Moulders who run small parts on injection presses of 50 to 150 t need the sprue taken out at every shot, so that it neither jams the mould nor falls among the parts. They need a swing-arm sprue picker robot that stands on the fixed platen. It reaches into the open mould, pulls the sprue off the moving half, carries it over the guard and drops it beside the press. The press may close only when the arm is out and a missed sprue has been noticed. A raised arm must not fall if the air fails. Setters must be able to adjust it with hand tools and turn it aside for the crane.

We build 400 a year. We are a small machinery builder with machining, sheet-metal, welding and assembly shops. Regional suppliers offer castings, forgings, mouldings, extrusions, heat treatment, coating, electronics and automation parts.

The platen has four M12 threads, 40 mm apart along the press and 150 mm across, the first pair 22 mm from the mould-side edge. The press speaks Euromap 12. Halls are warm and dusty, with compressed air at 0.5 MPa.

| Need | Target |
|---|---|
| Load in the gripper | 0.5 kg |
| Sprue diameter | 4 to 10 mm |
| Sprue's distance from the platen's face | 160 to 300 mm |
| Pull away from the mould | 80 mm or more |
| Gripping depth under the platen's top | 370 mm or more |
| Guard to clear, 300 mm off centre | 100 mm above the platen |
| Drop point, either side of centre | 700 mm or more |
| Turn of the sprue before release | 80° or more |
| Time in the open mould | 2 s at most |
| Turn aside by hand | 80° or more, back within 1° |
| Height above the platen | 1,400 mm at most |
| Mass | 30 kg at most |
| Mains; electrical load | 100 to 240 V; 25 W |
| Factory cost | €2,000 |

## Design

**Which way the arm swings**

The arm must go down 370 mm or more into the mould and then drop its load 700 mm to the side. If the beam turned about a vertical post, the drop point could be no farther out than the beam is long, so the beam would need 700 mm. The gripped sprue would also cross the guard at its lowest height.

I turn the beam about its own long axis instead. The axis lies 478 mm above the platen and the raised jaw tips 135 mm above it, so the tips swing on a radius of 343 mm. When they are 300 mm off centre they have risen to 478 − √(343² − 300²) = 312 mm, well over the guard. The same 550 mm stroke that reaches into the mould then carries the sprue outward. The price is a tail: at 90° the top of the arm and its hose reach about 770 mm out on the opposite side. Either end can strike someone beside the press, so before release a fixed guard must close off the sweep on both sides, with an interlocked door that stops the arm. The model has neither, and both add to the cost. Their sizes have still to be worked out. The jaw tips reach up to 343 + 550 = 893 mm out, and at the smallest swing they come down to 478 − 893 × cos 61° = 45 mm above the platen; the sprue can hang lower still. How high that is above the floor, and what room there is beside the press, the buyer must say. The time the arm takes to stop then sets how far the door stands from the sweep, and the door's switch needs a place in the stop chain.

**Air or motors**

Every powered movement runs between two ends that are fixed or set once per mould. Servo axes would add a motor, a drive and a transmission to each, and €2,000 does not allow that. Air is there already, so cylinders drive the axes, and reach, depth and swing angle are set by hand.

**Descent**

- A 25 mm bore gives 245 N down and 206 N up. Arm, cylinder rod and load weigh about 2.9 kg, or 28 N.
- At 1.6 m/s the cylinder uses 491 mm² × 1.6 m/s × 6 = 4.7 l/s of free air, through 6 mm tube.
- A double-ended absorber with 45 mm of stroke stops the arm both ways. It must take about 3.7 J of motion, 11 J of thrust and 1.3 J of weight, 16 J in all. Its order names no energy yet and must, with a margin for real mass and speed.
- The arm is a hardened hollow shaft, 20 mm outside and 14 mm inside, in two ball bushings. Three air tubes and a sensor lead run down its bore.
- A clamp on the shaft sets the depth. Its acetal slider runs on the cylinder's barrel and stops the arm from twisting.

**Kick and reach**

One profile could carry everything, but the kick cylinder and its stops must slide along the beam with the carriage. I make a frame: an extruded beam in front with a size 15 rail, and a 25 mm stainless bar behind. A root bracket and an end cap join them. The carriage runs on the rail. Two blocks clamp to the bar. Each holds a shock absorber, one also holds the kick cylinder, and the rod that ties them also ends the 200 mm of reach.

The carriage's two guide blocks span 141 mm and travel 300 mm, so 441 mm of the 480 mm rail is used. The 20 mm bore cylinder gives 157 N out and 132 N back over 100 mm.

**Swing to either side**

A 40 mm bore cylinder works a crank whose pin can be moved along a slot. One end of the slot swings the arm to the front, the other to the rear. The slot is an arc of 287 mm radius about the cylinder's lower eye, so the retracted cylinder always leaves the arm plumb. A straight slot through the same ends would be 10 mm off at the 90° setting, where the lever is 48 mm, and the arm would hang about 12° out.

- At the 90° setting the return pull of 551 N on 48 mm gives 26 N m, the least at any setting outside the marks. At the far end, where the extended arm lies level, the lever is 71 mm and the push of 628 N gives 44 N m. The load there is (2.4 kg × 0.44 m + 0.5 kg × 0.89 m) × 9.81 = 15 N m.
- With the pin at the slot's end the torque reaches 628 N × 123 mm = 77 N m. Four M8 screws, 28 mm from the axis, pass it from the crank straight into the root bracket, at about 700 N each. The shaft only follows.
- About 14 kg overhangs the front bearing by 0.32 m. Over bearings 82 mm apart, the front one sees about 670 N from the weight and 800 N from the cylinder's pull, together about a fifth of a 6205's static rating of 7.8 kN.

If the pin is set between its marks, a buffer ends the swing at 93°.

**Wrist and gripper**

A vane actuator of 0.6 N m turns the gripper but does not carry it. The gripper hangs in two 6901 bearings under it, so side loads stay off the vane shaft. An 18 mm piston gives 127 N, less 29 N for the opening spring. Its pin runs down slanted slots and shuts two toothed jaws. I expect about 30 N a jaw after friction. A magnet on the piston shows a reed switch whether the jaws stopped short on a sprue or closed on nothing.

**When the air fails**

A spring pushes an 8 mm pin under the raised arm once pressure falls below about 0.2 MPa. The pin is fed ahead of a check valve, so the trapped air still holds the arm while the pin goes in. The swing and kick valves have closed centres, so with their coils off these axes stop on trapped air, which leaks. The model has no pressure switch to cut the coils; it needs one, and the level arm's creep must be worked out before release.

**Turning aside**

A steel ring under the column turns on the foot. A draw bolt clamps it, and a stop pin in a groove sets home and 90°. An M16 nut stops at an unknown angle, so it has six lever holes. The foot's window leaves the lever about 85°; with holes every 60°, at least 25° always remains for release.

**How the pieces are made at 400 a year**

- Foot, column and carriage are hollow or many-sided, so they are sand cast in A356 and milled only where they mate. A die would cost more than these numbers repay.
- The frame's root bracket, end cap and clamps are milled from 6061; shafts and spacers are turned.
- Electrical and valve plates are laser-cut and bent.
- The three covers are ABS mouldings with 2.5 mm walls and 1.5° of draft. Their tools are a large fixed cost, taken for light, rounded shapes that shield the valves and wiring.
- Cylinders, valves, guides, absorbers, switches and fittings are bought.

**Hoses and leads**

A flexible conduit joins the fixed control box to the swinging head. A cable chain of 28 mm bend radius follows reach and kick. A hose loop follows the descent.

**Assembly and service**

Foot, ring and column go together first, then the shaft and its bearings, the frame, the swing drive and the carriage. The gripper and wrist are built on the bench. Plates with valves and electrics follow, and the covers go on last. With a cover off, the swing, kick, wrist and grip valves lift from their bases and leave the outlet tubes in place.

**Check against the brief**

- Load 0.5 kg: the axes carry it while its centre lies within 100 mm of the wrist's axis (0.49 N m there, of the wrist's 0.6). The jaws' hold is to be tested, but even at a friction of 1 their 20 mm width gives only about 2 × 30 N × 5 mm = 0.3 N m: they need more force or width.
- Sprue 4 to 10 mm: met. The open pads stand 12 mm apart at their narrowest. A 4 mm sprue is held mainly by the lowest teeth.
- Distance from the platen: met, 142 to 342 mm.
- Pull: met, 100 mm.
- Depth: met, 409 mm, taken 6 mm above the jaw tips.
- Guard: met, about 250 mm under the extended arm at 300 mm off centre.
- Drop point: met when the depth is set to 370 mm or more. The jaw tips then reach at least 745 mm at the smallest swing of 61° and 854 mm at 90°. One depth stop ends both descents, so a shallow setting drops nearer: 700 mm at 90° needs 357 mm of stroke, or 216 mm of gripping depth. Shallower moulds miss it until the drop has a stop of its own.
- Turn of the sprue: met, 90°.
- Time in the mould: to be tested. Strokes and speeds give 1.3 s before valve delays and braking.
- Turn aside: met, 90°. The index pin's 0.25 mm of play at 25 mm radius allows 0.6°.
- Height: met, about 1,250 mm at the hose.
- Platen: met, slots 40 mm by 150 mm apart, the first pair 22 mm from the edge.
- Warm, dusty halls: not shown. The covers have open notches; sealing and the box's heat must be worked out.
- Mass: 26 kg by estimate, to be weighed.
- Electrical: 100 to 240 V is met by the supply. Of the 25 W the valves need about 9 W; the board, relays, pendant and the supply's loss are still to be added up.
- Raised arm on air failure: met by the pin, which reaches 4.5 mm in under the arm's block; 28 N bends it at less than 10 MPa. An arm caught rising rests on trapped air and may sink slowly; one going down sinks on. Both need a rod lock before release.
- Press closing: the up switch or the swung-out switch frees the press through a relay in the Euromap 12 link, and the gripper's reed switch reports a missed sprue; to be tested on the press.
- People beside the press: missed until the side guard and its door are designed.
- Cost: not costed. It must be reckoned before release, with the side guard and its door included. Air drives, hand settings, sand castings and bought guides serve it.

design.py (build123d, millimetres) builds the pieces and their assembly, and ends with product, the parts list, where each made piece names the folder of its shop programs. Its other words: bodies: what moves as one, the first standing still; joins: how the copies of a body hold; joints: a tree, each at 0 in the pose drawn; stops: copies that meet at the end of a range; loops: pins that close a linkage; followers: pushed along until they touch; springs: their two ends; cables: drawn only; order: each copy with the way it comes from, and how far; show: about six seconds of the product at work; stands: false if it is held, hung or bolted down; mounted: what a wall, door or bench holds; along: threaded on before the wire is fixed; edge: stands at a table's edge; part_of: the larger machine; yearly: how many are made in a year; spec: the ratings, loads, sizes and flows of such a product; drives: what moves each axis; tools: tool points with their payload. Part 1 of 4:

FILE: design.py
"""Pneumatic swing-arm sprue picker: swivel, swing, kick, descent, wrist and gripper."""
from functools import cache
from math import asin, copysign, cos, degrees, radians, sin, tan

from build123d import *


X, Y, Z = Vector(1, 0, 0), Vector(0, 1, 0), Vector(0, 0, 1)
CUT = Mode.SUBTRACT
STANDING = (Align.CENTER, Align.CENTER, Align.MIN)
PITCH = {3: 0.5, 4: 0.7, 5: 0.8, 6: 1, 8: 1.25, 10: 1.5, 12: 1.75, 16: 2}  # ISO 261 coarse
CLEAR = {3: 3.4, 4: 4.5, 5: 5.5, 6: 6.6, 8: 9, 10: 11}  # ISO 273 medium
G18 = 9.7  # ISO 228 G1/8

# Axes
PLATEN_Z = 14.5  # the base bolts go this deep into the platen; all other heights are above it
AXIS_Z = 478  # swing axis
ARM_X = -272  # arm from the column's axis
SWIVEL, SWING, WRIST = 90, 90, 90
REACH, KICK, DESCENT = 200, 100, 550
SWING_STROKE, LOCK_STROKE, GRIP_STROKE = 125, 10, 12

# Castings
STOCK, CAST_DRAFT, FOOT_BLEND, HEAD_BLEND = 2.5, 1.2, 5, 20

# Foot. Rows are z, front x, back x, half width, fullness, x of the widest place
FOOT_FRONT, FOOT_HALF, FOOT_T, FOOT_H = -128, 88, 14, 80
BOLT_XS, BOLT_Y, BOLT_SLOT, BOLT_SEAT_Z = (-108, -68), 75, 14, 13  # M12 into the platen
FOOT_ROWS = [(-6, -118, 26, 57, 2.4, -18), (4, -117, 30, 56, 2.4, -17), (14, -111, 33, 53, 2.3, -16), (24, -95, 37, 48, 2.2, -13),
             (34, -79, 40, 45, 2.1, -11), (44, -65, 44, 44, 2, -7), (54, -55, 47, 44, 2, -4), (64, -48, 47, 44, 2, -1),
             (74, -45, 46, 45, 2, 0), (86, -45, 45, 45, 2, 0)]
FOOT_ROOM = [(-24, -84, 17, 40, 2.2, -20), (-6, -84, 19.5, 40, 2.2, -19), (12, -82, 27.5, 39, 2.2, -14), (30, -68, 33.5, 36, 2.2, -8),
             (44, -52, 36.5, 36, 2, -5), (53, -44, 37.5, 36, 2, -3)]
DECK_Z, DECK_WASHER_T, THRUST_T, NUT_H = 55, 3, 1.5, 16  # the swivel nut, its seat and its washers
LEVER_Z = DECK_Z - DECK_WASHER_T - THRUST_T - NUT_H / 2
LEVER_D, LEVER_L, LEVER_STUD, NUT_FLAT, NUT_THREAD_L, NUT_DRILLED = 14, 135, 11, 27, 13.5, 16
# The nut is a capstan: the lever screws into any of its holes, and the window gives it 85 degrees, so one hole always suits
NUT_HOLES, WINDOW_ANGLES = 6, (-37, 71)
LEVER_AT, LEVER_TURN = 35, 60
SPIGOT_D, SPIGOT_H, RIM_D, RIM_H = 50, 15, 78, 0.5  # the ring bears on the foot's rim alone
STOP_PIN_R, STOP_PIN_D, STOP_PIN_L, STOP_GROOVE_H = 34, 12, 24, 8.5
INDEX_Y, INDEX_Z, INDEX_D, INDEX_STROKE, INDEX_BOSS_D = 47.5, 71.5, 6, 6, 21  # a plunger pins the ring at home
INDEX_HOLE = 6.5  # the stop pin sets home, and the plunger's pin drops in freely
RING_D, RING_T, RING_PILOT, RING_SCREW_R = 90, 16, 44, 33
DRAW_D, DRAW_FLATS = 20, 16
COLUMN_Z = FOOT_H + RING_T

# Column, from its underside
HEAD_Z = AXIS_Z - COLUMN_Z
HEAD_D, HEAD_FRONT, HEAD_BACK = 86, -42, 69
COLUMN_ROWS = [(-6, -44, 44, 44, 2, 0), (25, -43, 44, 43, 2.1, 0), (70, -42, 44, 41, 2.3, 1), (120, -41, 44, 40, 2.6, 1), (170, -41, 45, 39, 2.8, 2),
               (220, -41, 45, 38, 2.9, 2), (262, -41, 44, 37, 2.9, 2), (295, -41, 46, 37, 2.9, 2), (318, -41, 50, 37, 2.9, 4),
               (334, -41, 56, 37, 2.9, 8), (348, -41, 64, 37, 3, 12), (364, -40, 66, 35, 3, 13), (382, -38, 63, 32, 3, 13)]
COLUMN_WALL, COLUMN_FLANGE = 8, 26
PAD_Y, PAD_ZS, PAD_SCREW_X = 46, (32, 194), 16  # for the control box and the air unit
PIVOT_X, PIVOT_Z, PIVOT_FACE = -68, 113, -56  # the swing cylinder's lower eye
PIVOT_WASHER, PIVOT_SEAT_D, PIVOT_SEAT_H = (10.2, 20, 3), 20.5, 1  # a recess centres the hardened washer under the pivot screw's shoulder
BEARING_XS = (-38, 44)  # 6205, 25 x 52 x 15
SEAT_D, SHAFT_D, BEARING_W = 52, 25, 15
CLIP_X = BEARING_XS[1] + BEARING_W
GROOVE_W, BEAD_GROOVE_X, BEAD_GROOVE_D = 2.15, 63.6, 53.2  # the rear cap's fingers snap in here
CAP_FINGERS, FINGER_W, FINGER_T, FINGER_L, BEAD_H, BEAD_BACK = 4, 5, 1, 6, 0.33, 35
PRY_NOTCH = (31, 10, 1.5)  # place, size and depth
# Two pins in the root bracket meet a buffer on the column just past a swing of 90 degrees, to either side
SWING_LIMIT, SWING_STOP_R, SWING_PIN_D, SWING_PIN_L, SWING_PIN_SEAT, SWING_BUFFER_D = 93, 35, 10, 20, 11, 16

# Beam frame: x from the column's axis, z from the swing axis
ROOT_X, ROOT_T, HUB_T, HUB_HALF, HUB_TOP = -52, 14, 35, 38, 47
BEAM_L, BEAM_THREAD_L, END_CAP_T = 503, 21, 13
BEAM_X = ROOT_X - ROOT_T
TIP_X = BEAM_X - BEAM_L
FRAME_HALF, FRAME_BOTTOM, FRAME_TOP = 95, -30, 32
FRAME_OUTLINE = [(-FRAME_HALF, FRAME_BOTTOM, 7), (FRAME_HALF + 2, FRAME_BOTTOM, 10), (FRAME_HALF + 2, FRAME_TOP, 14), (-FRAME_HALF, FRAME_TOP, 18)]
BEAM_PORTS = [(-83, -19), (-82, 18)]
DOWEL_D, DOWEL_L, DOWEL_IN_BEAM, DOWEL_SEAT, BAR_SEAT = 8, 10, 6, 4.5, 2  # hollow dowels round the beam's screws, and seats for the bar's ends
SCALE_Y, SCALE_Z, SCALE_L, TICK_STEP, TICK_W, TICK_DEPTH = -94, -25, 350, 10, 1.5, 0.5
TICKS = [(FOOT_FRONT - BEAM_X - s, 2 if s % 50 else 5) for s in range(0, SCALE_L + 1, TICK_STEP)]
RAIL_Y, RAIL_Z, RAIL_X, RAIL_L, RAIL_PITCH = -75, -3, -84, 480, 60  # size 15 profile rail
RAIL_W, RAIL_SEAT, RAIL_ROOM = 15, 1, 0.3  # the rail lies against the lower edge of a milled groove
RAIL_HOLES = [-RAIL_PITCH / 2 - k * RAIL_PITCH for k in range(RAIL_L // RAIL_PITCH)]
BAR, BAR_D = (82, 18), 25
KICK_AT, BUFFER_AT, TIE_AT, TIE_D = (52, -16), (52, 14), (71, -24), 8
KICK_BLOCK_T, KICK_BLOCK_XS, KICK_BLOCK_BACK, KICK_CLAMP_Z = 20, (ARM_X - 62, -140), 100, -3
KICK_BLOCK_OUTLINE = [(37, -34, 6), (79, -34, 3), (79, -12, 6), (KICK_BLOCK_BACK, -12, 3), (KICK_BLOCK_BACK, 35, 14), (37, 35, 10)]
TIE_L = BEAM_L - REACH
BUFFER_STROKE, BUFFER_CAP = 12, 8
SLIT = 2

# Tray behind the frame. The air supply and the harness reach the carriage in a cable chain, and the kick's tubes roll beside it
TRAY_XS, TRAY_FRONT, TRAY_BACK, TRAY_FLOOR = (-572, -110), 98, 170, -46
TRAY_ROOT_SCREWS, TRAY_TIP_SCREWS = [(52, 12), (66, 12)], [(83, -16), (83, 0)]
CORD_SLOTS = [(111, 6), (123, 6), (143, 7), (152.5, 8)]  # y and size of the kick's two tubes, the harness and the supply
CORD_GRIP_X, CORD_GRIP_T, CORD_GRIP_YS = -240, 12, (104, 161)
TRAY_CLIPS, CLIP_REACH = [(-490, CORD_SLOTS[0][0], -1), (-560, CORD_SLOTS[1][0], 1)], 7  # place, and the side of the screw
CHAIN_Y, CHAIN_R, CHAIN_H, CHAIN_W, CHAIN_END_L, CHAIN_SCREW_XS, CHAIN_SPARE = 148, 28, 12.5, 23, 22, (6, 16), 15
CHAIN_DRIVER_X, CHAIN_TOP = -36, TRAY_FLOOR + 2 * CHAIN_R + CHAIN_H  # the moving end, from the arm
CHAIN_ANCHOR_X = ARM_X + CHAIN_DRIVER_X + (KICK - REACH) / 2  # the fixed end, in the middle of the travel

# Crank: its slot is an arc about the swing cylinder's lower eye
CRANK_T, CRANK_X = 22, ROOT_X - HUB_T
SHAFT_WASHER_D, SHAFT_WASHER_T = 30, 6  # it spans the hub's bore and clamps the hub against the shaft's collar
SLOT_R, SLOT_ANGLE, SLOT_W, CRANK_BAND = 287, 17, 10.2, 30
SLOT_90, SLOT_MARK = 7.5, (8, 14)  # the pin gives a swing of 90 degrees at these marks, and is set between a mark and the slot's end
CRANK_SCREWS = [(y, z) for y in (-21, 21) for z in (-18, 18)]
EYE_W, EYE_DROP, EYE_PINCH_Z = 18, 46, 23
HEAD_PLATE_SCREWS = [(x, y) for x in (-79, -60) for y in (-27, 27)]

# Carriage: x from the arm, z from the swing axis
TUBE_Y, RAM_Y, ABSORBER_AT = -25, 22, (27.5, -3)
DECK_TOP, DECK_T, HOUSING_D, HOUSING_BOTTOM = 30, 12, 42, -125
SADDLE_Y, SADDLE_T, BLOCK_XS, BLOCK_HOLES = RAIL_Y + 28, 9.5, (-40, 40), 26
SADDLE_SCREWS = [(x + dx * BLOCK_HOLES / 2, RAIL_Z + dz * BLOCK_HOLES / 2) for x in BLOCK_XS for dx in (-1, 1) for dz in (-1, 1)]
BUSH_D, BUSH_L, BUSH_ZS = 32, 42, (-113, -16)  # LM20UU
RAM_D, RAM_SEAT, RAM_L, RAM_PORTS, RAM_CLIP_ZS = 30, -80, 697, (16, 638), (280, 435)
RAM_SEAT_T, RAM_NOSE_HOLE, STRIKE_HALF = 8, 22.5, 8
ANVIL_BACK, CHAIN_ARM_T, CHAIN_ARM_SCREWS = 66, 8, [(0, 51), (0, 60)]
UNION_XS, UNION_YS, UNION_Z, UNION_SCREW = (12, 34), (42, 51), 43.5, (30, 27)  # the supply splits here: 8 mm to the check valve, 4 mm to the lock
FRONT_PAD_Y, LOCK_SCREWS, POINTER_SCREWS = -51, [(-7.5, -113), (7.5, -113)], [(-5, -55), (5, -55)]
BRACKET_SCREWS = [(-36, -20), (-36, 18)]
ABSORBER_ENDS, ABSORBER_STROKE, ABSORBER_CAP = (-112, 39), 45, 15

# Arm, heights above the platen with the arm up
TUBE_D, TUBE_BORE, TUBE_Z, TUBE_THREAD, TUBE_THREAD_L = 20, 14, 321, 16, 18  # M16 x 1.5 in the soft core
ADAPTER_Z, ADAPTER_L, ADAPTER_SPIGOT, ADAPTER_BORE, GLAND_THREAD_L = 1114, 30, 15, 11, 13
TUBE_L = ADAPTER_Z - TUBE_Z
STOP_Z, STOP_T, SLIDER_T, PINCH_X = 1001, 19, 8, 17
STOP_OUTLINE = [(-15, TUBE_Y - 15, 14), (27, TUBE_Y - 15, 7), (40, -14, 14), (40, 5, 8), (-15, 5, 4)]
LUG_X, LUG_ROUND = 40.5, 12
SLIDER_SCREWS = [(-9, -4), (9, -4)]
BLOCK_Z, BLOCK_H, BLOCK_FRONT, BLOCK_PINCH_ZS = 318, 33, -43, (9, 23)
BLOCK_SIDE, BLOCK_LUG_T = 23, 9  # the lug on top meets the absorber
RAMP_W, RAMP_H, RAMP_X = 5, 12, 9  # the rising block pushes the lock's pin aside with this
BLOCK_OUTLINE = [(-16, BLOCK_FRONT, 6), (23.5, BLOCK_FRONT, 2), (29, -1, 7), (16, RAM_Y + 13, 8), (-16, RAM_Y + 13, 8)]
# Wrist, from the lower block's underside: the actuator only turns the gripper, which hangs in two 6901 bearings under it
WRIST_SIDE, WRIST_H, WRIST_BOX_H, WRIST_SCREW_Z = 34, 20, 25, 14
WRIST_SCREWS, WRIST_PORT_ZS = [(x, y) for x in (-11, 11) for y in (-11, 11)], (-5.2, -14.8)
WRIST_SEAT_D, SPINDLE_D, WRIST_BEARING_W, WRIST_BEARING_ZS = 24, 12, 6, (-44.5, -30)
WRIST_CLIP_ZS = (WRIST_BEARING_ZS[0] + WRIST_BEARING_W, WRIST_BEARING_ZS[1] - 1.2)
WRIST_GROOVE, WRIST_GROOVE_ZS = (25.2, 1.3), (WRIST_CLIP_ZS[0] - 0.1, WRIST_CLIP_ZS[1])  # DIN 472 for 24
WRIST_TANG, WRIST_STOP_D, WRIST_STOP_L, WRIST_STOP_SEAT = 3.5, 4, 14, 8
LOCK_Z, LOCK_SCREW_SPAN, LOCK_PLATE_T, UP_SWITCH_Z = 313, 10, 5, 336
LOCK_CATCH, UP_SWITCH_GAP = 4.5, 1.5  # the pin under the lower block, and the switch before it

# Gripper, from the top of its body
GRIPPER_Z, GRIPPER_L, GRIPPER_T, GRIPPER_W, GRIP_EDGE, GRIP_CAP_H = 262, 94, 22, 36, 6, 10
GRIP_BORE, GRIP_FLOOR, GRIP_ROOF, GRIP_SLOT = 18, -42, -46, 12
GRIP_SCREWS = [(x, y) for x in (-6, 6) for y in (-13, 13)]
GRIP_PORT_Z, GRIP_SWITCH_Z, PISTON_Z, CAP_SPIGOT = 5, -31, -15.5, 5
GRIP_PORT_DEPTH, GRIP_DUCT_Y, GRIP_DUCT_D, JAW_BORE = 12.4, -6, 2, 4.13
JAW_PIVOT_Y, JAW_PIVOT_Z, JAW_L, JAW_W, JAW_OPEN, JAW_PIN_UP = 7, -87, 40, 20, 12, 34
PAD_L, PAD_TILT = 24, 6  # the pads lean in, and stand parallel on a sprue of 8
PAD_TOP = (PAD_L * tan(radians(PAD_TILT)) - JAW_PIVOT_Y, PAD_L - JAW_L)
JAW_OUTLINE = [(-JAW_PIVOT_Y, -JAW_L), (-2.5, -JAW_L, 1), (5, -14, 2), (5, 4), (4.5, 40, 3), (-1.5, 40, 3), (-12.5, 21, 4), (-5.5, 6, 6), (-5.5, -4, 6), (*PAD_TOP, 6)]
JAW_HUB, JAW_HUB_ZS, TANG_T = GRIP_SLOT / 2 - 0.15, (-11, 5), 3.8
JAW_LEVER = TANG_T / 2 + 0.15
TOOTH, TOOTH_PITCH = 1.2, 3  # crossed grooves leave pointed teeth
JAW_TEETH, JAW_FLUTES = [TOOTH_PITCH * k - JAW_L - 1 for k in range(1, 7)], [TOOTH_PITCH * (k - 2.5) for k in range(6)]
SPRING_D, SPRING_WIRE, SPRING_FREE, SPRING_COILS = 17, 1.2, 48, 6

# Sheet metal and covers
SHEET, PLATE, BEND_R, BRACKET_BEND_R = 2, 3, 2, 5
CLINCH = {3: (4.2, 6.3, 1.5), 4: (5.4, 7.9, 2)}  # self-clinching nuts: hole, body and height
WALL, DRAFT = 2.5, 1.5
LEAN = tan(radians(DRAFT))
HOOD_Z, HOOD_HALF, HOOD_EDGE = 34, 52, 24  # head cover: its rim above the swing axis
HOOD_SIDE = [(-108.5, -30), (85, -30), (81.5, 98, 28), (-105, 98, 94)]
HOOD_SCREWS = [(-30, 24), (54, 24)]
HOOD_ELBOW = (79, 27)  # on the head plate
HOOD_OUTLET = (-79.5, 29, 44)  # the tubes and the harness leave at the rear: place, width and height
KICK_VALVE_AT, HEAD_STRIP_AT, THROTTLE_SPAN = (16, -31), (12, 4), 17
POD_X, POD_Z, POD_HALF, POD_EDGE = -21, 130, 55, 20  # carriage cover: the middle of its rim
POD_SIDE = [(-93, -30), (97, -30), (84, 107, 38), (-88, 147, 58)]
POD_SCREWS = [(45, 7.5), (-44, 7.5)]
POD_THROTTLES, POD_THROTTLE_L = [(2, 27, 19), (-23, 27, 19), (-23, 9, 13)], 24  # place and window; they end inside the cover
BRACKET_X, BRACKET_H, GLAND_TILT, GLAND_RUN = -66, 181, 30, 32
BOX_LEFT, BOX_RIGHT, BOX_BOTTOM, BOX_TOP, BOX_DEPTH, BOX_EDGE = -41, 136, 98, 334, 82, 9
BOX_TABS = [(-1, 130), (-1, 248), (1, 172), (1, 292)]  # side and height
BOX_SCREW_DEPTH, BOX_TAB_L = 26, 33
BOX_ELBOW, PRESS_SOCKET, PENDANT_SOCKET = (100, 275), (102, 218), (108, 176)
AIR_INLET, MAINS_INLET, EARTH_STUD, GROMMET = (72, 178), (80, 128), (66, 156), (116, 150)
SWING_VALVE_AT, SUPPLY_AT, BOARD_AT = (20, 206), (8, 165), (26, 275)
EXHAUST_X = 45  # the swing valve blows off through the back plate
BOARD_W, BOARD_H, BOARD_T, BOARD_LIFT = 116, 108, 1.6, 12
BOARD_PLUGS = {"supply": (-36, -47), "air valve": (-9, -47), "swing valve": (14, -47), "pendant": (35, -47), "head": (45, -27), "press": (-8, 47), "safety": (30, 47),
               "swung in": (-51, -31), "swung out": (-51, -16)}
BOARD_HOLES = [(x, y) for x in (-53, 53) for y in (-49, 49)]
VALVE_HOLES, VALVE_H, SUPPLY_HOLES, STRIP_HOLES, SOCKET_HOLES = (-28, 28), 53, (-27.5, 27.5), (-24.5, 24.5), 15
ARM_VALVE_Y, TWIN_VALVE_Y, POD_STRIP_Y, ARM_VALVE_HOLES = -17, -2, 33, (-20, 20)
POD_VALVE_Z, TWIN_VALVE_Z = 88, 78  # above the deck
TWIN_HOLES, EAR_T = (-44, 58), 5


# ---------------------------------------------------------------- features

def polar(r, angle):
    return r * cos(radians(angle)), r * sin(radians(angle))


def outline(corners):
    """A face through corners (x, y), or (x, y, radius) where it is rounded."""
    face = Face(Wire.make_polygon([c[:2] for c in corners]))
    for x, y, *radius in corners:
        if radius and radius[0]:
            face = face.fillet_2d(radius[0], [face.vertices().sort_by_distance((x, y, 0))[0]])
    return face


def strip(points, t=SHEET, r=BEND_R):
    """The section of a bent sheet, which lies to the left of the line through points."""
    p = [Vector(*q) for q in points]
    left = [Z.cross((b - a).normalized()) for a, b in zip(p, p[1:])]
    near, far = [], []
    for k, q in enumerate(p):
        a, b = left[max(k - 1, 0)], left[min(k, len(left) - 1)]
        turn, across = a.cross(b).Z, q + (a + b) * (t / (1 + a.dot(b)))
        near.append((q.X, q.Y, 0 if abs(turn) < 1e-9 else r + t * (turn > 0)))
        far.append((across.X, across.Y, 0 if abs(turn) < 1e-9 else r + t * (turn < 0)))
    return outline(near + far[::-1])


def oval(z, front, back, half, fullness, widest):
    """A level section of a sculpted casting; a fullness of 2 is an ellipse."""
    ring = [polar(1, 15 * k) for k in range(24)]
    points = [(widest + copysign((back - widest if c > 0 else widest - front) * abs(round(c, 9)) ** (2 / fullness), c),
               copysign(half * abs(round(s, 9)) ** (2 / fullness), s), z) for c, s in ring]
    return Wire(Edge.make_spline(points, periodic=True, parameters=list(range(25))))


def sculpted(rows):
    return Solid.make_loft([oval(*row) for row in rows])


def drafted(face, plane, ahead, behind):
    """A section on the parting plane, drawn out to both sides with the foundry's draft."""
    face = plane * face
    return Solid.extrude_taper(face, plane.z_dir * ahead, CAST_DRAFT).fuse(Solid.extrude_taper(face, plane.z_dir * -behind, CAST_DRAFT))


def rect(x0, x1, y0, y1, r=0):
    return outline([(x0, y0, r), (x1, y0, r), (x1, y1, r), (x0, y1, r)])


def block(x0, x1, y0, y1, z0, z1, mode=Mode.ADD):
    with Locations((x0, y0, z0)):
        Box(x1 - x0, y1 - y0, z1 - z0, align=Align.MIN, mode=mode)


def pins(points, way, d, length, mode=Mode.ADD):
    with Locations(*[Plane(p, z_dir=way) for p in points]):
        Cylinder(d / 2, length, align=STANDING, mode=mode)


def holes(points, way, d, depth, lead_in=0):
    pins(points, way, d, depth, CUT)
    if lead_in:
        with Locations(*[Plane(p, z_dir=way) for p in points]):
            Cone(d / 2 + lead_in, d / 2, lead_in, align=STANDING, mode=CUT)


def tapped(points, way, d, depth, pitch=None, drilled=None):
    """Blind threads, with the tap drill's run-out and point under them."""
    pitch = pitch or PITCH[d]
    core, drilled = round(d - pitch + 0.001, 1), drilled or depth + 2 * pitch
    holes(points, way, d, depth)
    holes(points, way, core, drilled)
    with Locations(*[Plane(Vector(p) + way * drilled, z_dir=way) for p in points]):
        Cone(core / 2, 0, core / 2 * tan(radians(20)), align=STANDING, mode=CUT)


def turned(*profile):
    """The half section (radius, z) of a round piece."""
    return Plane.XZ * outline(profile)


def hexagon(flats, z):
    return Pos(0, 0, z) * Face(Wire.make_polygon([polar(flats / 2 / cos(radians(30)), 60 * k) for k in range(6)]))


def wall_plane(half, side, inset=0):
    """A drafted side wall of a cover, or a face inset from it; its normal points out."""
    normal = Vector(0, side * cos(radians(DRAFT)), sin(radians(DRAFT)))
    return Plane(Vector(0, side * half, 0) - normal * inset, x_dir=X, z_dir=normal)


def on_wall(half, side, x, z):
    return Vector(x, side * (half - z * LEAN), z)


# ---------------------------------------------------------------- foot and swivel

@cache
def foot_blank():
    with BuildPart() as blank:
        with BuildSketch(Plane.XY.offset(-6)):
            add(outline([(FOOT_FRONT - 1, 0), (FOOT_FRONT + 0.8, -FOOT_HALF, 6), (-34, -FOOT_HALF, 22), (6, -30), (6, 30),
                         (-34, FOOT_HALF, 22), (FOOT_FRONT + 0.8, FOOT_HALF, 6)]))
        extrude(amount=30)
        add(drafted(rect(-140, 60, -20, FOOT_T + 2), Plane.XZ, 95, 95), mode=Mode.INTERSECT)
        add(sculpted(FOOT_ROWS))
        fillet(blank.edges(Select.NEW).filter_by_position(Axis.Z, 0, FOOT_T + 2), FOOT_BLEND)
        with BuildSketch(Plane((0, RIM_D / 2, INDEX_Z), z_dir=Y)):
            Circle(INDEX_BOSS_D / 2)
        extrude(amount=INDEX_Y + STOCK - RIM_D / 2, taper=2 * CAST_DRAFT)
        add(drafted(rect(-140, 60, -STOCK - 1, FOOT_H + STOCK), Plane.XZ, 95, 95), mode=Mode.INTERSECT)
    return blank.part


def lever_window():
    first, last = WINDOW_ANGLES
    with BuildPart() as window:
        with BuildSketch(Plane.XY.offset(LEVER_Z)):
            add(outline([polar(25, first), polar(70, first), polar(70, 0), polar(70, last), polar(25, last)]))
        extrude(amount=LEVER_D / 2 + 2, both=True)
        fillet([e for angle in WINDOW_ANGLES for e in window.edges().filter_by(Axis((0, 0, 0), polar(1, angle)))], 4)
    return window.part


@cache
def foot_core():
    with BuildPart() as core:
        add(sculpted(FOOT_ROOM))
        add(lever_window())
    return core.part


def stop_groove():  # wider than the pin, which meets only its ends
    short = degrees(0.45 / STOP_PIN_R)
    with BuildSketch() as groove:
        SlotArc(Edge.make_circle(STOP_PIN_R, start_angle=short - SWIVEL, end_angle=-short), STOP_PIN_D + 1)
    return groove.face()


def make_foot():
    with BuildPart() as foot:
        add(foot_blank())
        add(foot_core(), mode=CUT)
        split(bisect_by=Plane.XY)
        split(bisect_by=Plane.XY.offset(FOOT_H), keep=Keep.BOTTOM)
        with BuildSketch():
            with Locations(*[(x, side * (BOLT_Y + 15)) for x in BOLT_XS for side in (-1, 1)]):
                SlotCenterToCenter(30, BOLT_SLOT, rotation=90)
        extrude(amount=FOOT_T + 3, mode=CUT)
        holes([(x, side * BOLT_Y, BOLT_SEAT_Z) for x in BOLT_XS for side in (-1, 1)], Z, 28, 4)
        holes([(0, 0, FOOT_H)], -Z, RIM_D, RIM_H)
        holes([(0, 0, FOOT_H - RIM_H)], -Z, SPIGOT_D, SPIGOT_H - RIM_H, 0.5)
        with BuildSketch(Plane.XY.offset(FOOT_H)):
            add(stop_groove())
        extrude(amount=-STOP_GROOVE_H, mode=CUT)
        with BuildSketch(Plane.XY.offset(FOOT_H)):
            SlotOverall(30, DRAW_FLATS + 0.3)
        extrude(amount=DECK_Z - FOOT_H, mode=CUT)
        holes([(0, 0, DECK_Z)], -Z, 32, 4)
        holes([(0, INDEX_Y, INDEX_Z)], Y, INDEX_BOSS_D + 1, 4)
        holes([(0, INDEX_Y, INDEX_Z)], -Y, 12, INDEX_Y - SPIGOT_D / 2 + 2)  # M12 x 1.5
    return foot.part


RING_SCREWS = [polar(RING_SCREW_R, 45 + 90 * k) for k in range(4)]


def make_swivel_ring():
    r, spigot, pilot, bore, under = RING_D / 2, SPIGOT_D / 2 - 0.03, RING_PILOT / 2 - 0.03, DRAW_D / 2, 0.3 - SPIGOT_H
    with BuildPart() as ring:
        revolve(turned((bore + 0.5, under), (spigot - 0.6, under), (spigot, under + 0.6), (spigot, 0), (r - 1, 0), (r, 1), (r, RING_T - 1), (r - 1, RING_T),
                       (pilot, RING_T), (pilot, RING_T + 3.4), (pilot - 0.6, RING_T + 4), (bore + 0.5, RING_T + 4), (bore, RING_T + 3.5), (bore, under + 0.5)), Axis.Z)
        holes([(*p, 0) for p in RING_SCREWS], Z, CLEAR[8], RING_T)
        holes([(*p, 0) for p in RING_SCREWS], Z, 14, 9)
        holes([(STOP_PIN_R, 0, 0)], Z, STOP_PIN_D - 0.03, RING_T)
        holes([(0, 0, INDEX_Z - FOOT_H)], Y, INDEX_HOLE, SPIGOT_D)
    return ring.part


DRAW_Z = COLUMN_Z + 4
DRAW_NECK, DRAW_THREAD, DRAW_END, DRAW_FLATS_TOP = DECK_Z + 1.5 - DRAW_Z, DECK_Z - 2.5 - DRAW_Z, LEVER_Z - NUT_H / 2 - 1.5 - DRAW_Z, -32


def make_draw_bolt():
    r = DRAW_D / 2 - 0.04
    with BuildPart() as bolt:
        revolve(turned((0, DRAW_END), (6.7, DRAW_END), (8, DRAW_END + 1.3), (8, DRAW_THREAD), (6.5, DRAW_THREAD), (6.5, DRAW_NECK), (r - 0.5, DRAW_NECK), (r, DRAW_NECK + 0.5),
                       (r, 0), (15, 0), (15, 9), (14, 10), (0, 10)), Axis.Z)
        for side in (-1, 1):
            block(-12, 12, *sorted((side * (DRAW_FLATS / 2 + 0.05), side * 12)), DRAW_NECK - 0.5, DRAW_FLATS_TOP, CUT)
    return bolt.part


NUT_WAYS = [Vector(polar(1, 360 / NUT_HOLES * k)) for k in range(NUT_HOLES)]


def make_swivel_nut():
    with BuildPart() as nut:
        r, h = NUT_FLAT + 1.5, NUT_H / 2
        revolve(turned((8, -h), (r - 0.5, -h), (r, 0.5 - h), (r, h - 0.5), (r - 0.5, h), (8, h)), Axis.Z)
        with PolarLocations(NUT_FLAT + 2, NUT_HOLES):
            Box(4, 24, NUT_H, mode=CUT)
        for way in NUT_WAYS:
            tapped([way * NUT_FLAT], -way, 10, NUT_THREAD_L, drilled=NUT_DRILLED)
    return nut.part


def make_swivel_lever():
    with BuildPart() as lever:
        r, end = LEVER_D / 2, -LEVER_STUD
        revolve(turned((0, end), (4.1, end), (5, end + 0.9), (5, -2.5), (4, -2.5), (4, 0), (r, 0), (r, LEVER_L - 2), (r - 2, LEVER_L), (0, LEVER_L)), Axis.Z)
    return lever.part


# ---------------------------------------------------------------- column and swing bearing

@cache
def column_blank():
    head = Axis((0, 0, HEAD_Z), X)
    with BuildPart() as blank:
        add(sculpted(COLUMN_ROWS))
        for z in PAD_ZS:
            add(drafted(rect(-26, 26, z - 12, z + 12, 8), Plane.XZ, PAD_Y + 2, PAD_Y + 2))
        pins([(-30, 0, PIVOT_Z - COLUMN_Z)], -X, 28, -30 - PIVOT_FACE + 4)
        with BuildSketch(Plane.XZ):
            add(outline([(HEAD_FRONT - 4, HEAD_Z), (HEAD_BACK + 4, HEAD_Z), (HEAD_BACK + 2, HEAD_Z + HEAD_D / 2, 12), (HEAD_FRONT - 2, HEAD_Z + HEAD_D / 2, 9)]))
        revolve(axis=head)
        fillet(blank.edges(Select.NEW), HEAD_BLEND)
        for side in (-1, 1):  # the facet on each side of the head
            with BuildSketch(Plane.YZ):
                add(outline([(side * y, HEAD_Z + z) for y, z in ((42.3, 12), (46, 12), (46, -24), (37.5, -24))]))
            extrude(amount=80, both=True, mode=CUT)
        add(drafted(rect(PIVOT_FACE - STOCK, 120, -STOCK - 0.5, 500), Plane.XZ, 60, 60), mode=Mode.INTERSECT)
    return blank.part


@cache
def column_core():
    inside = [(z, front + COLUMN_WALL, back - COLUMN_WALL, half - COLUMN_WALL, n, mid) for z, front, back, half, n, mid in COLUMN_ROWS[2:9]]
    with BuildPart() as core:
        add(sculpted([(COLUMN_FLANGE, -33, 34, 26, 2.1, 0), (48, -34, 36, 28, 2.2, 0), *inside, (340, -24, 42, 24, 2.6, 8), (364, -14, 38, 18, 2.4, 12)]))
        pins([(0, 0, -30)], Z, RING_PILOT - 6, 30 + COLUMN_FLANGE + 5)
        with BuildSketch(Plane.XZ):
            add(outline([(x, HEAD_Z + r, 4 * (r > 21)) for x, r in ((HEAD_FRONT - 30, 0), (HEAD_BACK + 30, 0), (HEAD_BACK + 30, 21), (43, 21), (39, 33), (-17, 33), (-21, 21), (HEAD_FRONT - 30, 21))]))
        revolve(axis=Axis((0, 0, HEAD_Z), X))
    return core.part


def make_column():
    with BuildPart() as column:
        add(column_blank())
        add(column_core(), mode=CUT)
        split(bisect_by=Plane.XY)
        holes([(HEAD_FRONT, 0, HEAD_Z)], -X, HEAD_D + 4, 6)
        holes([(HEAD_BACK, 0, HEAD_Z)], X, HEAD_D + 4, 6)
        block(PIVOT_FACE - 5, PIVOT_FACE, -20, 20, 0, 40, CUT)
        for side in (-1, 1):
            block(-30, 30, *sorted((side * PAD_Y, side * 60)), 0, 220, CUT)
            tapped([(x, side * PAD_Y, z) for x in (-PAD_SCREW_X, PAD_SCREW_X) for z in PAD_ZS], Y * -side, 6, 12)
        holes([(HEAD_BACK, 0, HEAD_Z)], -X, SEAT_D, HEAD_BACK - BEARING_XS[0], 1)
        holes([(HEAD_BACK, 0, HEAD_Z)], -X, 46, HEAD_BACK - HEAD_FRONT)
        holes([(CLIP_X, 0, HEAD_Z)], X, 55, GROOVE_W)  # DIN 472 groove for 52
        holes([(BEAD_GROOVE_X, 0, HEAD_Z)], X, BEAD_GROOVE_D, GROOVE_W)
        holes([(0, 0, 0)], Z, RING_PILOT, 5, 0.5)
        tapped([(*p, 0) for p in RING_SCREWS], Z, 8, 16)
        holes([(PIVOT_FACE, 0, PIVOT_Z - COLUMN_Z)], X, PIVOT_SEAT_D, PIVOT_SEAT_H)
        tapped([(PIVOT_FACE, 0, PIVOT_Z - COLUMN_Z)], X, 10, 19)
        holes([(HEAD_FRONT, 0, HEAD_Z - SWING_STOP_R)], X, SWING_PIN_D - 0.03, SWING_PIN_SEAT)
    return column.part


SHAFT_STUB = (CRANK_X + 1 - BEARING_XS[0], ROOT_X - BEARING_XS[0])
SHAFT_END = CLIP_X - BEARING_XS[0]
KEY_Z, KEY_L, KEY_W, KEYWAY_TO = sum(SHAFT_STUB) / 2, 28, 8, SHAFT_D / 2 + 3.3  # DIN 6885 A 8 x 7


def make_swing_shaft():
    r, (nose, collar) = SHAFT_D / 2, SHAFT_STUB
    with BuildPart() as shaft:
        revolve(turned((0, nose), (r - 1, nose), (r - 0.02, nose + 1), (r - 0.02, collar), (16, collar), (16, 0), (r, 0), (r, SHAFT_END - 3), (r - 1.15, SHAFT_END - 3),
                       (r - 1.15, SHAFT_END), (r, SHAFT_END), (r, SHAFT_END + 8), (r - 1, SHAFT_END + 9), (0, SHAFT_END + 9)), Axis.Z)
        tapped([(0, 0, nose)], Z, 8, 18)
        with BuildSketch(Plane.YZ.offset(r - 4)):
            with Locations((0, KEY_Z)):
                SlotOverall(KEY_L, KEY_W, rotation=90)
        extrude(amount=5, mode=CUT)
    return shaft.part


def sleeve(outside, bore, length):
    with BuildPart() as part:
        r = outside / 2
        revolve(turned((bore / 2, 0), (r - 0.5, 0), (r, 0.5), (r, length - 0.5), (r - 0.5, length), (bore / 2, length)), Axis.Z)
    return part.part


SPACER_L = BEARING_XS[1] - BEARING_XS[0] - BEARING_W


def make_inner_spacer():
    return sleeve(31.6, SHAFT_D + 0.3, SPACER_L)


def make_outer_spacer():
    return sleeve(SEAT_D - 0.3, 45, SPACER_L)


def finger_profile():
    """A finger's outside from its tip: the lead-in, the bead, and the slope by which it comes out again."""
    r, neck = SEAT_D / 2 - 0.03, BEAD_GROOVE_X + GROOVE_W - HEAD_BACK
    crest = neck - BEAD_H / tan(radians(BEAD_BACK))
    return [(r - 0.4, -FINGER_L), (r + BEAD_H, crest - 0.4), (r + BEAD_H, crest), (r, neck), (r, 0)]


def make_rear_cap():
    inside = SEAT_D / 2 - 0.03 - FINGER_T
    with BuildPart() as cap:
        revolve(turned((inside, -FINGER_L), *finger_profile(), (27.5, 0), (27.5, 5), (25, 8.5), (12, 10), (0, 10), (0, 5), (inside, 5)), Axis.Z)
        with BuildSketch():
            Circle(30)
            with PolarLocations(SEAT_D / 2, CAP_FINGERS):
                Rectangle(10, FINGER_W, mode=CUT)
        extrude(amount=-FINGER_L, mode=CUT)
        holes([polar(PRY_NOTCH[0], 180 / CAP_FINGERS)], Z, *PRY_NOTCH[1:])
    return cap.part


# ---------------------------------------------------------------- swing drive

STOP_ANGLE = SWING_LIMIT + 2 * degrees(asin((SWING_BUFFER_D + SWING_PIN_D) / 4 / SWING_STOP_R))
SWING_STOPS = [polar(SWING_STOP_R, side * STOP_ANGLE - 90) for side in (-1, 1)]


def frame_seats(x, way):
    """Seats for the beam's dowels and the bar's end, which set the rail and the bar parallel."""
    holes([(x, *p) for p in BEAM_PORTS], way, DOWEL_D + 0.02, DOWEL_SEAT, 0.3)
    holes([(x, *BAR)], way, BAR_D, BAR_SEAT, 0.3)


def make_root_bracket():
    with BuildPart() as bracket:
        with BuildSketch(Plane.YZ):
            add(outline(FRAME_OUTLINE))
        extrude(amount=-ROOT_T)
        with BuildSketch(Plane.YZ):
            add(rect(-HUB_HALF, HUB_HALF, FRAME_BOTTOM, HUB_TOP))
        extrude(amount=-HUB_T)
        fillet(bracket.edges().filter_by(Axis.X).filter_by(lambda e: abs(e.center().Z - FRAME_TOP) < 0.01 and abs(abs(e.center().Y) - HUB_HALF) < 0.01), 9)
        holes([(0, 0, 0)], -X, SHAFT_D, HUB_T, 0.5)
        block(-HUB_T, 0, 0, KEYWAY_TO, -KEY_W / 2, KEY_W / 2, CUT)
        for points, size, head in ((BEAM_PORTS, 6, 11), ([BAR], 8, 14)):
            holes([(0, *p) for p in points], -X, CLEAR[size], ROOT_T)
            holes([(0, *p) for p in points], -X, head, size + 0.5)
        frame_seats(-ROOT_T, X)
        holes([(0, *p) for p in SWING_STOPS], -X, SWING_PIN_D - 0.03, SWING_PIN_SEAT)
        holes([(0, *p) for p in TRAY_ROOT_SCREWS], -X, 5, ROOT_T)
        tapped([(-HUB_T, *p) for p in CRANK_SCREWS], X, 8, 17)
        tapped([(x - ROOT_X, y, HUB_TOP) for x, y in HEAD_PLATE_SCREWS], -Z, 5, 12)
    return bracket.part


SLOT_MARKS = [[Vector(0, PIVOT_Z - AXIS_Z) + polar(SLOT_R + r, 90 + side * SLOT_90) for r in SLOT_MARK] for side in (-1, 1)]


def make_crank():
    centre = (0, PIVOT_Z - AXIS_Z)
    arc = Edge.make_circle(SLOT_R, Plane((*centre, 0)), 90 - SLOT_ANGLE, 90 + SLOT_ANGLE)
    with BuildPart() as crank:
        with BuildSketch(Plane.YZ) as side:
            SlotArc(arc, CRANK_BAND)
            add(outline([(-33, 30, 8), (-33, -34, 20), (-92, -88), (0, -78), (92, -88), (33, -34, 20), (33, 30, 8)]))
            fillet(side.vertices().filter_by(lambda v: 70 < abs(v.X) < 85 and v.Y > -80), 12)
            SlotArc(arc, SLOT_W, mode=CUT)
        extrude(amount=-CRANK_T)
        holes([(0, 0, 0)], -X, 32, CRANK_T)
        holes([(0, *p) for p in CRANK_SCREWS], -X, CLEAR[8], CRANK_T)
        with BuildSketch(Plane.YZ.offset(-CRANK_T)):
            for ends in SLOT_MARKS:
                SlotArc(Edge.make_line(*ends), TICK_W)
        extrude(amount=TICK_DEPTH, mode=CUT)
    return crank.part


EYE_Z = PIVOT_X - EYE_W / 2 - CRANK_X  # the bearings' shoulder on the crank pin


def make_crank_pin():
    end, tip = EYE_Z + EYE_W - 0.2, -CRANK_T - 16
    with BuildPart() as pin:
        revolve(turned((0, tip), (4, tip), (5, tip + 1), (5, 0), (11, 0), (11, EYE_Z - 1), (7.5, EYE_Z - 1), (7.5, EYE_Z), (5, EYE_Z), (5, end - 0.5), (4.5, end), (0, end)), Axis.Z)
        tapped([(0, 0, end)], -Z, 6, 11)
    return pin.part


def rod_end_side():
    with BuildSketch() as side:
        Circle(21)
        add(rect(-13, 13, -EYE_DROP, 32, 2))
        fillet(side.vertices().filter_by(lambda v: abs(abs(v.X) - 13) < 0.01 and abs(v.Y) < 20), 6)
    return Plane.YZ * side.face()


def make_rod_end():
    with BuildPart() as eye:
        extrude(rod_end_side(), 13, both=True)
        for face in (-1, 1):
            block(*sorted((face * EYE_W / 2, face * 14)), -22, 22, -24, 33, CUT)
        holes([(EYE_W / 2, 0, 0)], -X, 30, EYE_W, 0.5)  # two 6200 bearings
        block(-14, 14, -SLIT / 2, SLIT / 2, 0, 33, CUT)
        holes([(0, -13, EYE_PINCH_Z)], Y, 5, 26)
        holes([(0, -13, EYE_PINCH_Z)], Y, CLEAR[5], 13)
        holes([(0, -13, EYE_PINCH_Z)], Y, 9.5, 3)
        tapped([(0, 0, -EYE_DROP)], Z, 14, 21, 1.5)
    return eye.part


# ---------------------------------------------------------------- beam and kick

def beam_section():
    face = RAIL_Y + RAIL_SEAT
    with BuildSketch() as section:
        add(outline([(SCALE_Y, FRAME_BOTTOM, 3), (-66, FRAME_BOTTOM, 1), (-66, FRAME_BOTTOM + 3, 1), (face, FRAME_BOTTOM + 3, 1), (face, FRAME_TOP - 4, 1),
                     (-66, FRAME_TOP - 4, 1), (-66, FRAME_TOP, 1), (-FRAME_HALF, FRAME_TOP, 19), (-FRAME_HALF, 9.5, 1), (SCALE_Y + 2, 8, 0.5), (SCALE_Y, 6, 1)]))
        add(rect(SCALE_Y + 3.5, RAIL_Y - 8, -13, 4, 2), mode=CUT)
        with Locations(*BEAM_PORTS):
            Circle(2.5, mode=CUT)
    return section.sketch


def make_beam():
    with BuildPart() as beam:
        with BuildSketch(Plane.YZ):
            add(beam_section())
        extrude(amount=-BEAM_L)
        block(-BEAM_L, 0, RAIL_Y, RAIL_Y + RAIL_SEAT, RAIL_Z - RAIL_W / 2, RAIL_Z + RAIL_W / 2 + RAIL_ROOM, CUT)
        for x, way in ((0, -X), (-BEAM_L, X)):
            holes([(x, *p) for p in BEAM_PORTS], way, 6, BEAM_THREAD_L)
            holes([(x, *p) for p in BEAM_PORTS], way, DOWEL_D - 0.02, DOWEL_IN_BEAM)
        holes([(RAIL_X - BEAM_X + x, RAIL_Y, RAIL_Z) for x in RAIL_HOLES], -Y, 4, 8)
        with BuildSketch(Plane.XZ.offset(-SCALE_Y)):
            for x, length in TICKS:
                with Locations((x, SCALE_Z + length / 2)):
                    SlotCenterToCenter(length, TICK_W, rotation=90)
        extrude(amount=-TICK_DEPTH, mode=CUT)
    return beam.part


def make_guide_bar():
    r, length = BAR_D / 2, BEAM_L + 2 * BAR_SEAT
    with BuildPart() as bar:
        revolve(turned((0, 0), (r - 0.5, 0), (r, 0.5), (r, length - 0.5), (r - 0.5, length), (0, length)), Axis.Z)
        tapped([(0, 0, 0)], Z, 8, BEAM_THREAD_L)
        tapped([(0, 0, length)], -Z, 8, BEAM_THREAD_L)
    return bar.part


END_CAP_ROUND = 5


def make_end_cap():
    left, right, top = KICK_AT[0] - 16, KICK_AT[0] + 15, KICK_AT[1] + 17  # the kick cylinder's notch
    with BuildPart() as cap:
        with BuildSketch(Plane.YZ):
            add(outline([FRAME_OUTLINE[0], (left, FRAME_BOTTOM, 6), (left, top, 10), (right, top, 10), (right, FRAME_BOTTOM, 6), *FRAME_OUTLINE[1:]]))
        extrude(amount=-END_CAP_T)
        fillet(cap.faces().sort_by(Axis.X)[0].edges(), END_CAP_ROUND)
        for points, size, head in ((BEAM_PORTS, 6, 11), ([BAR], 8, 14)):
            holes([(-END_CAP_T, *p) for p in points], X, CLEAR[size], END_CAP_T)
            holes([(-END_CAP_T, *p) for p in points], X, head, size)
        frame_seats(0, -X)
        holes([(0, *p) for p in TRAY_TIP_SCREWS], -X, 5, END_CAP_T)
    return cap.part


def make_kick_block():
    middle = KICK_BLOCK_T / 2
    with BuildPart() as clamp:
        with BuildSketch(Plane.YZ):
            add(outline(KICK_BLOCK_OUTLINE))
        extrude(amount=KICK_BLOCK_T)
        holes([(0, *BAR)], X, BAR_D + 0.05, middle, 0.5)
        holes([(KICK_BLOCK_T, *BAR)], -X, BAR_D + 0.05, middle, 0.5)
        holes([(0, *KICK_AT)], X, 20, KICK_BLOCK_T)
        holes([(0, *BUFFER_AT)], X, 14, KICK_BLOCK_T)
        holes([(0, *TIE_AT)], X, TIE_D + 0.1, KICK_BLOCK_T)
        block(0, KICK_BLOCK_T, BAR[0] - SLIT / 2, BAR[0] + SLIT / 2, -20, BAR[1], CUT)
        tapped([(middle, KICK_BLOCK_BACK, KICK_CLAMP_Z)], -Y, 6, 33)
        holes([(middle, KICK_BLOCK_BACK, KICK_CLAMP_Z)], -Y, CLEAR[6], KICK_BLOCK_BACK - BAR[0])
        holes([(middle, TIE_AT[0], -34)], Z, 5, 34 + TIE_AT[1])
    return clamp.part


def make_tie_rod():
    with BuildPart() as rod:
        pins([(0, 0, 0)], -X, TIE_D, TIE_L)
    return rod.part


TRAY_NUTS = ([(CORD_GRIP_X, y) for y in CORD_GRIP_YS] + [(x, y + side * CLIP_REACH) for x, y, side in TRAY_CLIPS]
             + [(CHAIN_ANCHOR_X + x, CHAIN_Y) for x in CHAIN_SCREW_XS])


def make_tray():
    back, under, (left, right) = TRAY_BACK + SHEET, TRAY_FLOOR - SHEET, TRAY_XS
    root, tip, root_zs, tip_zs = ROOT_X + SHEET, TIP_X - END_CAP_T - SHEET, (2, 22), (-24, 8)
    with BuildPart() as tray:
        with BuildSketch(Plane.YZ.offset(left)):
            add(strip([(TRAY_FRONT, under), (back, under), (back, under + 10)]))
        extrude(amount=right - left)
        with BuildSketch(Plane.XZ.offset(-back)):
            add(outline([(left, under + 8), (right, under + 8), (right, root_zs[0], 10), (root - 8, root_zs[0]), (root - 8, root_zs[1]), (right - 5, root_zs[1], 20),
                         (right - 55, -15, 20), (left + 50, -15, 20), (left + 15, tip_zs[1], 20), (tip + 8, tip_zs[1]), (tip + 8, tip_zs[0]), (left, tip_zs[0], 2)]))
        extrude(amount=SHEET)
        for line, (low, high) in (([(root, 46), (root, back), (root - 10, back)], root_zs), ([(tip + 10, back), (tip, back), (tip, 76)], tip_zs)):
            with BuildSketch(Plane.XY.offset(low)):
                add(strip(line))
            extrude(amount=high - low)
        holes([(root, *p) for p in TRAY_ROOT_SCREWS], -X, CLEAR[5], SHEET)
        holes([(tip, *p) for p in TRAY_TIP_SCREWS], X, CLEAR[5], SHEET)
        holes([(*p, under) for p in TRAY_NUTS], Z, CLINCH[3][0], SHEET)
    return tray.part


def cord_grip_plan():
    return rect(-6, 6, CORD_GRIP_YS[0] - 4.5, CORD_GRIP_YS[1] + 4.5, 3)


def make_cord_grip():  # presses the tubes and the harness on to the tray
    with BuildPart() as grip:
        extrude(cord_grip_plan(), CORD_GRIP_T, dir=Z)
        for y, d in CORD_SLOTS:
            block(-7, 7, y - d / 2 - 0.1, y + d / 2 + 0.1, 0, d - 0.2, CUT)
        holes([(0, y, 0) for y in CORD_GRIP_YS], Z, CLEAR[3], CORD_GRIP_T)
    return grip.part

# ---------------------------------------------------------------- carriage

@cache
def carriage_blank():
    top, under, face = DECK_TOP + STOCK + 0.5, DECK_TOP - DECK_T, SADDLE_Y - STOCK - 0.5
    with BuildPart() as blank:
        pins([(0, TUBE_Y, HOUSING_BOTTOM - 3)], Z, HOUSING_D, top + 3 - HOUSING_BOTTOM + 3)
        add(drafted(rect(-80, 80, HOUSING_BOTTOM, top), Plane.YZ, 70, 70), mode=Mode.INTERSECT)
        add(drafted(rect(face, SADDLE_Y + SADDLE_T + 2, RAIL_Z - 21, top), Plane.YZ, 60, 60))  # saddle
        add(drafted(rect(face, 33, under, top), Plane.YZ, 45, 45))  # deck
        add(drafted(rect(0, 44, under, top), Plane.YZ, 22, 22))  # steady for the main cylinder
        add(drafted(outline([(40, -30, 3), (ANVIL_BACK, -30, 10), (ANVIL_BACK, top, 3), (40, top)]), Plane.YZ, STRIKE_HALF, STRIKE_HALF))  # the kick buffers' anvil
        add(drafted(rect(-12, 4, RAM_SEAT - 5, under + 5), Plane.YZ, 5, 5))  # web
        add(drafted(rect(-20, RAM_Y + 19, RAM_SEAT - RAM_SEAT_T - STOCK, RAM_SEAT + 2, 3), Plane.YZ, 17, 17))  # seat of the main cylinder
        add(drafted(rect(FRONT_PAD_Y - 2, -34, HOUSING_BOTTOM, LOCK_SCREWS[0][1] + 8), Plane.YZ, 14, 14))
        add(drafted(rect(FRONT_PAD_Y - 2, -34, POINTER_SCREWS[0][1] - 7, POINTER_SCREWS[0][1] + 7), Plane.YZ, 11, 11))
    return blank.part


def make_carriage():
    with BuildPart() as carriage:
        add(carriage_blank())
        split(bisect_by=Plane.XY.offset(DECK_TOP), keep=Keep.BOTTOM)
        split(bisect_by=Plane.XZ.offset(-FRONT_PAD_Y), keep=Keep.BOTTOM)
        block(-70, 70, SADDLE_Y - 10, SADDLE_Y, RAIL_Z - 25, DECK_TOP, CUT)
        holes([(0, TUBE_Y, DECK_TOP)], -Z, BUSH_D, DECK_TOP - BUSH_ZS[0], 0.5)
        holes([(0, TUBE_Y, DECK_TOP)], -Z, 26, DECK_TOP - HOUSING_BOTTOM)
        holes([(0, TUBE_Y, BUSH_ZS[1] + BUSH_L)], Z, 33.7, 1.3)  # DIN 472 groove for 32
        holes([(0, RAM_Y, DECK_TOP)], -Z, RAM_D + 0.5, DECK_TOP - RAM_SEAT)
        holes([(0, RAM_Y, RAM_SEAT)], -Z, RAM_NOSE_HOLE, 20)
        block(-30, 30, RAM_Y - 20, RAM_Y + 20, RAM_SEAT - 20, RAM_SEAT - RAM_SEAT_T, CUT)
        holes([(*ABSORBER_AT, DECK_TOP)], -Z, 20, DECK_T + 1)
        holes([(*p, DECK_TOP) for p in BRACKET_SCREWS], -Z, 6, DECK_T + 1)
        holes([(x, SADDLE_Y, z) for x, z in SADDLE_SCREWS], Y, CLEAR[4], SADDLE_T)
        holes([(x, SADDLE_Y + SADDLE_T, z) for x, z in SADDLE_SCREWS], Y, 9, 4)
        tapped([(x, FRONT_PAD_Y, z) for x, z in LOCK_SCREWS], Y, 5, 8.3)
        tapped([(x, FRONT_PAD_Y, z) for x, z in POINTER_SCREWS], Y, 3, 6)
        holes([(-STRIKE_HALF, *KICK_AT)], X, 8, 2 * STRIKE_HALF)
        tapped([(*p, DECK_TOP) for p in CHAIN_ARM_SCREWS], -Z, 4, 9.5)
        holes([(*UNION_SCREW, DECK_TOP)], -Z, 4, DECK_T + 1)
    return carriage.part


CHAIN_ARM_NOSE, CHAIN_ARM_LIFT = CHAIN_Y - 14, 3  # it passes over the guide bar


def chain_arm_plan():
    left, right, front, rear = CHAIN_DRIVER_X, CHAIN_DRIVER_X + CHAIN_END_L, CHAIN_ARM_SCREWS[0][1] - 5, CHAIN_Y + CHAIN_W / 2
    return outline([(-9, front, 3), (9, front, 3), (9, ANVIL_BACK + 4, 10), (right, CHAIN_ARM_NOSE - 4, 10), (right, rear, 3), (left, rear, 3), (left, CHAIN_ARM_NOSE - 4, 10), (-9, ANVIL_BACK, 10)])


def make_chain_arm():
    under = CHAIN_TOP - DECK_TOP
    with BuildPart() as arm:
        with BuildSketch(Plane.XY.offset(under)):
            add(chain_arm_plan())
        extrude(amount=CHAIN_ARM_T - under)
        block(-50, 20, 0, CHAIN_ARM_NOSE, under, 0, CUT)
        block(-50, 20, ANVIL_BACK, CHAIN_ARM_NOSE, 0, CHAIN_ARM_LIFT, CUT)
        holes([(*p, CHAIN_ARM_T) for p in CHAIN_ARM_SCREWS], -Z, CLEAR[4], CHAIN_ARM_T)
        holes([(*p, CHAIN_ARM_T) for p in CHAIN_ARM_SCREWS], -Z, 7.5, 4)
        tapped([(CHAIN_DRIVER_X + x, CHAIN_Y, under) for x in CHAIN_SCREW_XS], Z, 3, 7)
    return arm.part


def make_bushing_spacer():
    return sleeve(BUSH_D - 0.3, 25, BUSH_ZS[1] - BUSH_ZS[0] - BUSH_L)


POINTER_T = 1


def make_pointer():
    front, foot = -FRAME_HALF - 2 - FRONT_PAD_Y, POINTER_SCREWS[0][1]
    with BuildPart() as pointer:
        with BuildSketch(Plane.YZ):
            add(strip([(0, -5), (0, 9), (front, FRAME_BOTTOM - 3 - foot), (front, -5 - foot)], POINTER_T, 1))
        extrude(amount=6, both=True)
        fillet(pointer.edges().filter_by(Axis.Y).group_by(Axis.Z)[-1], 4)
        with BuildSketch(Plane.XZ):
            add(rect(-9, 9, -5, 5, 2))
        extrude(amount=POINTER_T)
        with BuildSketch(Plane.XZ.offset(-front)):
            with Locations((0, -17 - foot)):
                SlotOverall(18, 4, rotation=90)
        extrude(amount=POINTER_T, mode=CUT)
        holes([(x, 0, 0) for x, z in POINTER_SCREWS], -Y, CLEAR[3], POINTER_T)
    return pointer.part


LOCK_HOLES = [(x, z) for x in (-LOCK_SCREW_SPAN, LOCK_SCREW_SPAN) for z in (-LOCK_SCREW_SPAN, LOCK_SCREW_SPAN)]
UP_SWITCH_HOLES = [(-6, 13.5), (6, 13.5)]


def make_lock_plate():
    switch = UP_SWITCH_Z - LOCK_Z
    with BuildPart() as plate:
        with BuildSketch(Plane.XZ):
            add(rect(-15, 15, -15, LOCK_SCREWS[0][1] + AXIS_Z - LOCK_Z + 8, 3))
            add(rect(-9, 9, switch - 8.5, switch + 8.5, 1), mode=CUT)
        extrude(amount=LOCK_PLATE_T)
        holes([(0, 0, 0)], -Y, 8.5, LOCK_PLATE_T)
        holes([(x, 0, z + AXIS_Z - LOCK_Z) for x, z in LOCK_SCREWS], -Y, CLEAR[5], LOCK_PLATE_T)
        holes([(x, 0, z) for x, z in LOCK_HOLES] + [(x, 0, z + switch) for x, z in UP_SWITCH_HOLES], -Y, 3, LOCK_PLATE_T)
    return plate.part


# ---------------------------------------------------------------- arm

def make_arm_tube():
    r, bore = TUBE_D / 2, TUBE_BORE / 2
    with BuildPart() as tube:
        revolve(turned((bore, 0), (r - 0.5, 0), (r, 0.5), (r, TUBE_L - 0.5), (r - 0.5, TUBE_L), (bore, TUBE_L)), Axis.Z)
        tapped([(0, 0, TUBE_L)], -Z, TUBE_THREAD, TUBE_THREAD_L, 1.5)
    return tube.part


def make_hose_adapter():
    r, end = TUBE_THREAD / 2, -ADAPTER_SPIGOT
    with BuildPart() as adapter:
        revolve(turned((0, end), (r - 0.9, end), (r, end + 0.9), (r, -2.5), (r - 1, -2.5), (r - 1, 0), (12.5, 0), (13, 0.5), (13, ADAPTER_L - 0.5), (12.5, ADAPTER_L), (0, ADAPTER_L)), Axis.Z)
        tapped([(0, 0, ADAPTER_L)], -Z, 20, GLAND_THREAD_L, 1.5)
        holes([(0, 0, end)], Z, ADAPTER_BORE, ADAPTER_L - end)
        for side in (-1, 1):
            block(-14, 14, *sorted((side * 12, side * 14)), 0, 11, CUT)
    return adapter.part


def make_stop_clamp():
    with BuildPart() as clamp:
        with BuildSketch():
            add(outline(STOP_OUTLINE))
        extrude(amount=STOP_T)
        with BuildSketch(Plane.XZ):
            add(outline([(-16, -1), (LUG_X, -1), (LUG_X, STOP_T, LUG_ROUND), (-16, STOP_T)]))
        extrude(amount=45, both=True, mode=Mode.INTERSECT)
        holes([(0, TUBE_Y, STOP_T)], -Z, TUBE_D + 0.03, STOP_T, 0.5)
        block(0, 45, TUBE_Y - SLIT / 2, TUBE_Y + SLIT / 2, 0, STOP_T, CUT)
        screw = [(PINCH_X, TUBE_Y - 15, STOP_T / 2)]
        tapped(screw, Y, 6, 32)
        holes(screw, Y, CLEAR[6], 15)
        holes(screw, Y, 11, 5)
        holes([(*p, 0) for p in SLIDER_SCREWS], Z, 4, STOP_T)
    return clamp.part


def make_guide_slider():
    with BuildPart() as slider:
        with BuildSketch() as plan:
            add(rect(-15, 15, -11, RAM_Y - 10, 2))
            with Locations((0, RAM_Y)):
                Circle(RAM_D / 2 + 0.3, mode=CUT)
        extrude(amount=-SLIDER_T)
        holes([(*p, 0) for p in SLIDER_SCREWS], -Z, CLEAR[4], SLIDER_T)
    return slider.part


def lock_ramp():
    return Plane.YZ * outline([(BLOCK_FRONT, BLOCK_H - RAMP_H), (BLOCK_FRONT + RAMP_W, BLOCK_H), (BLOCK_FRONT, BLOCK_H)])
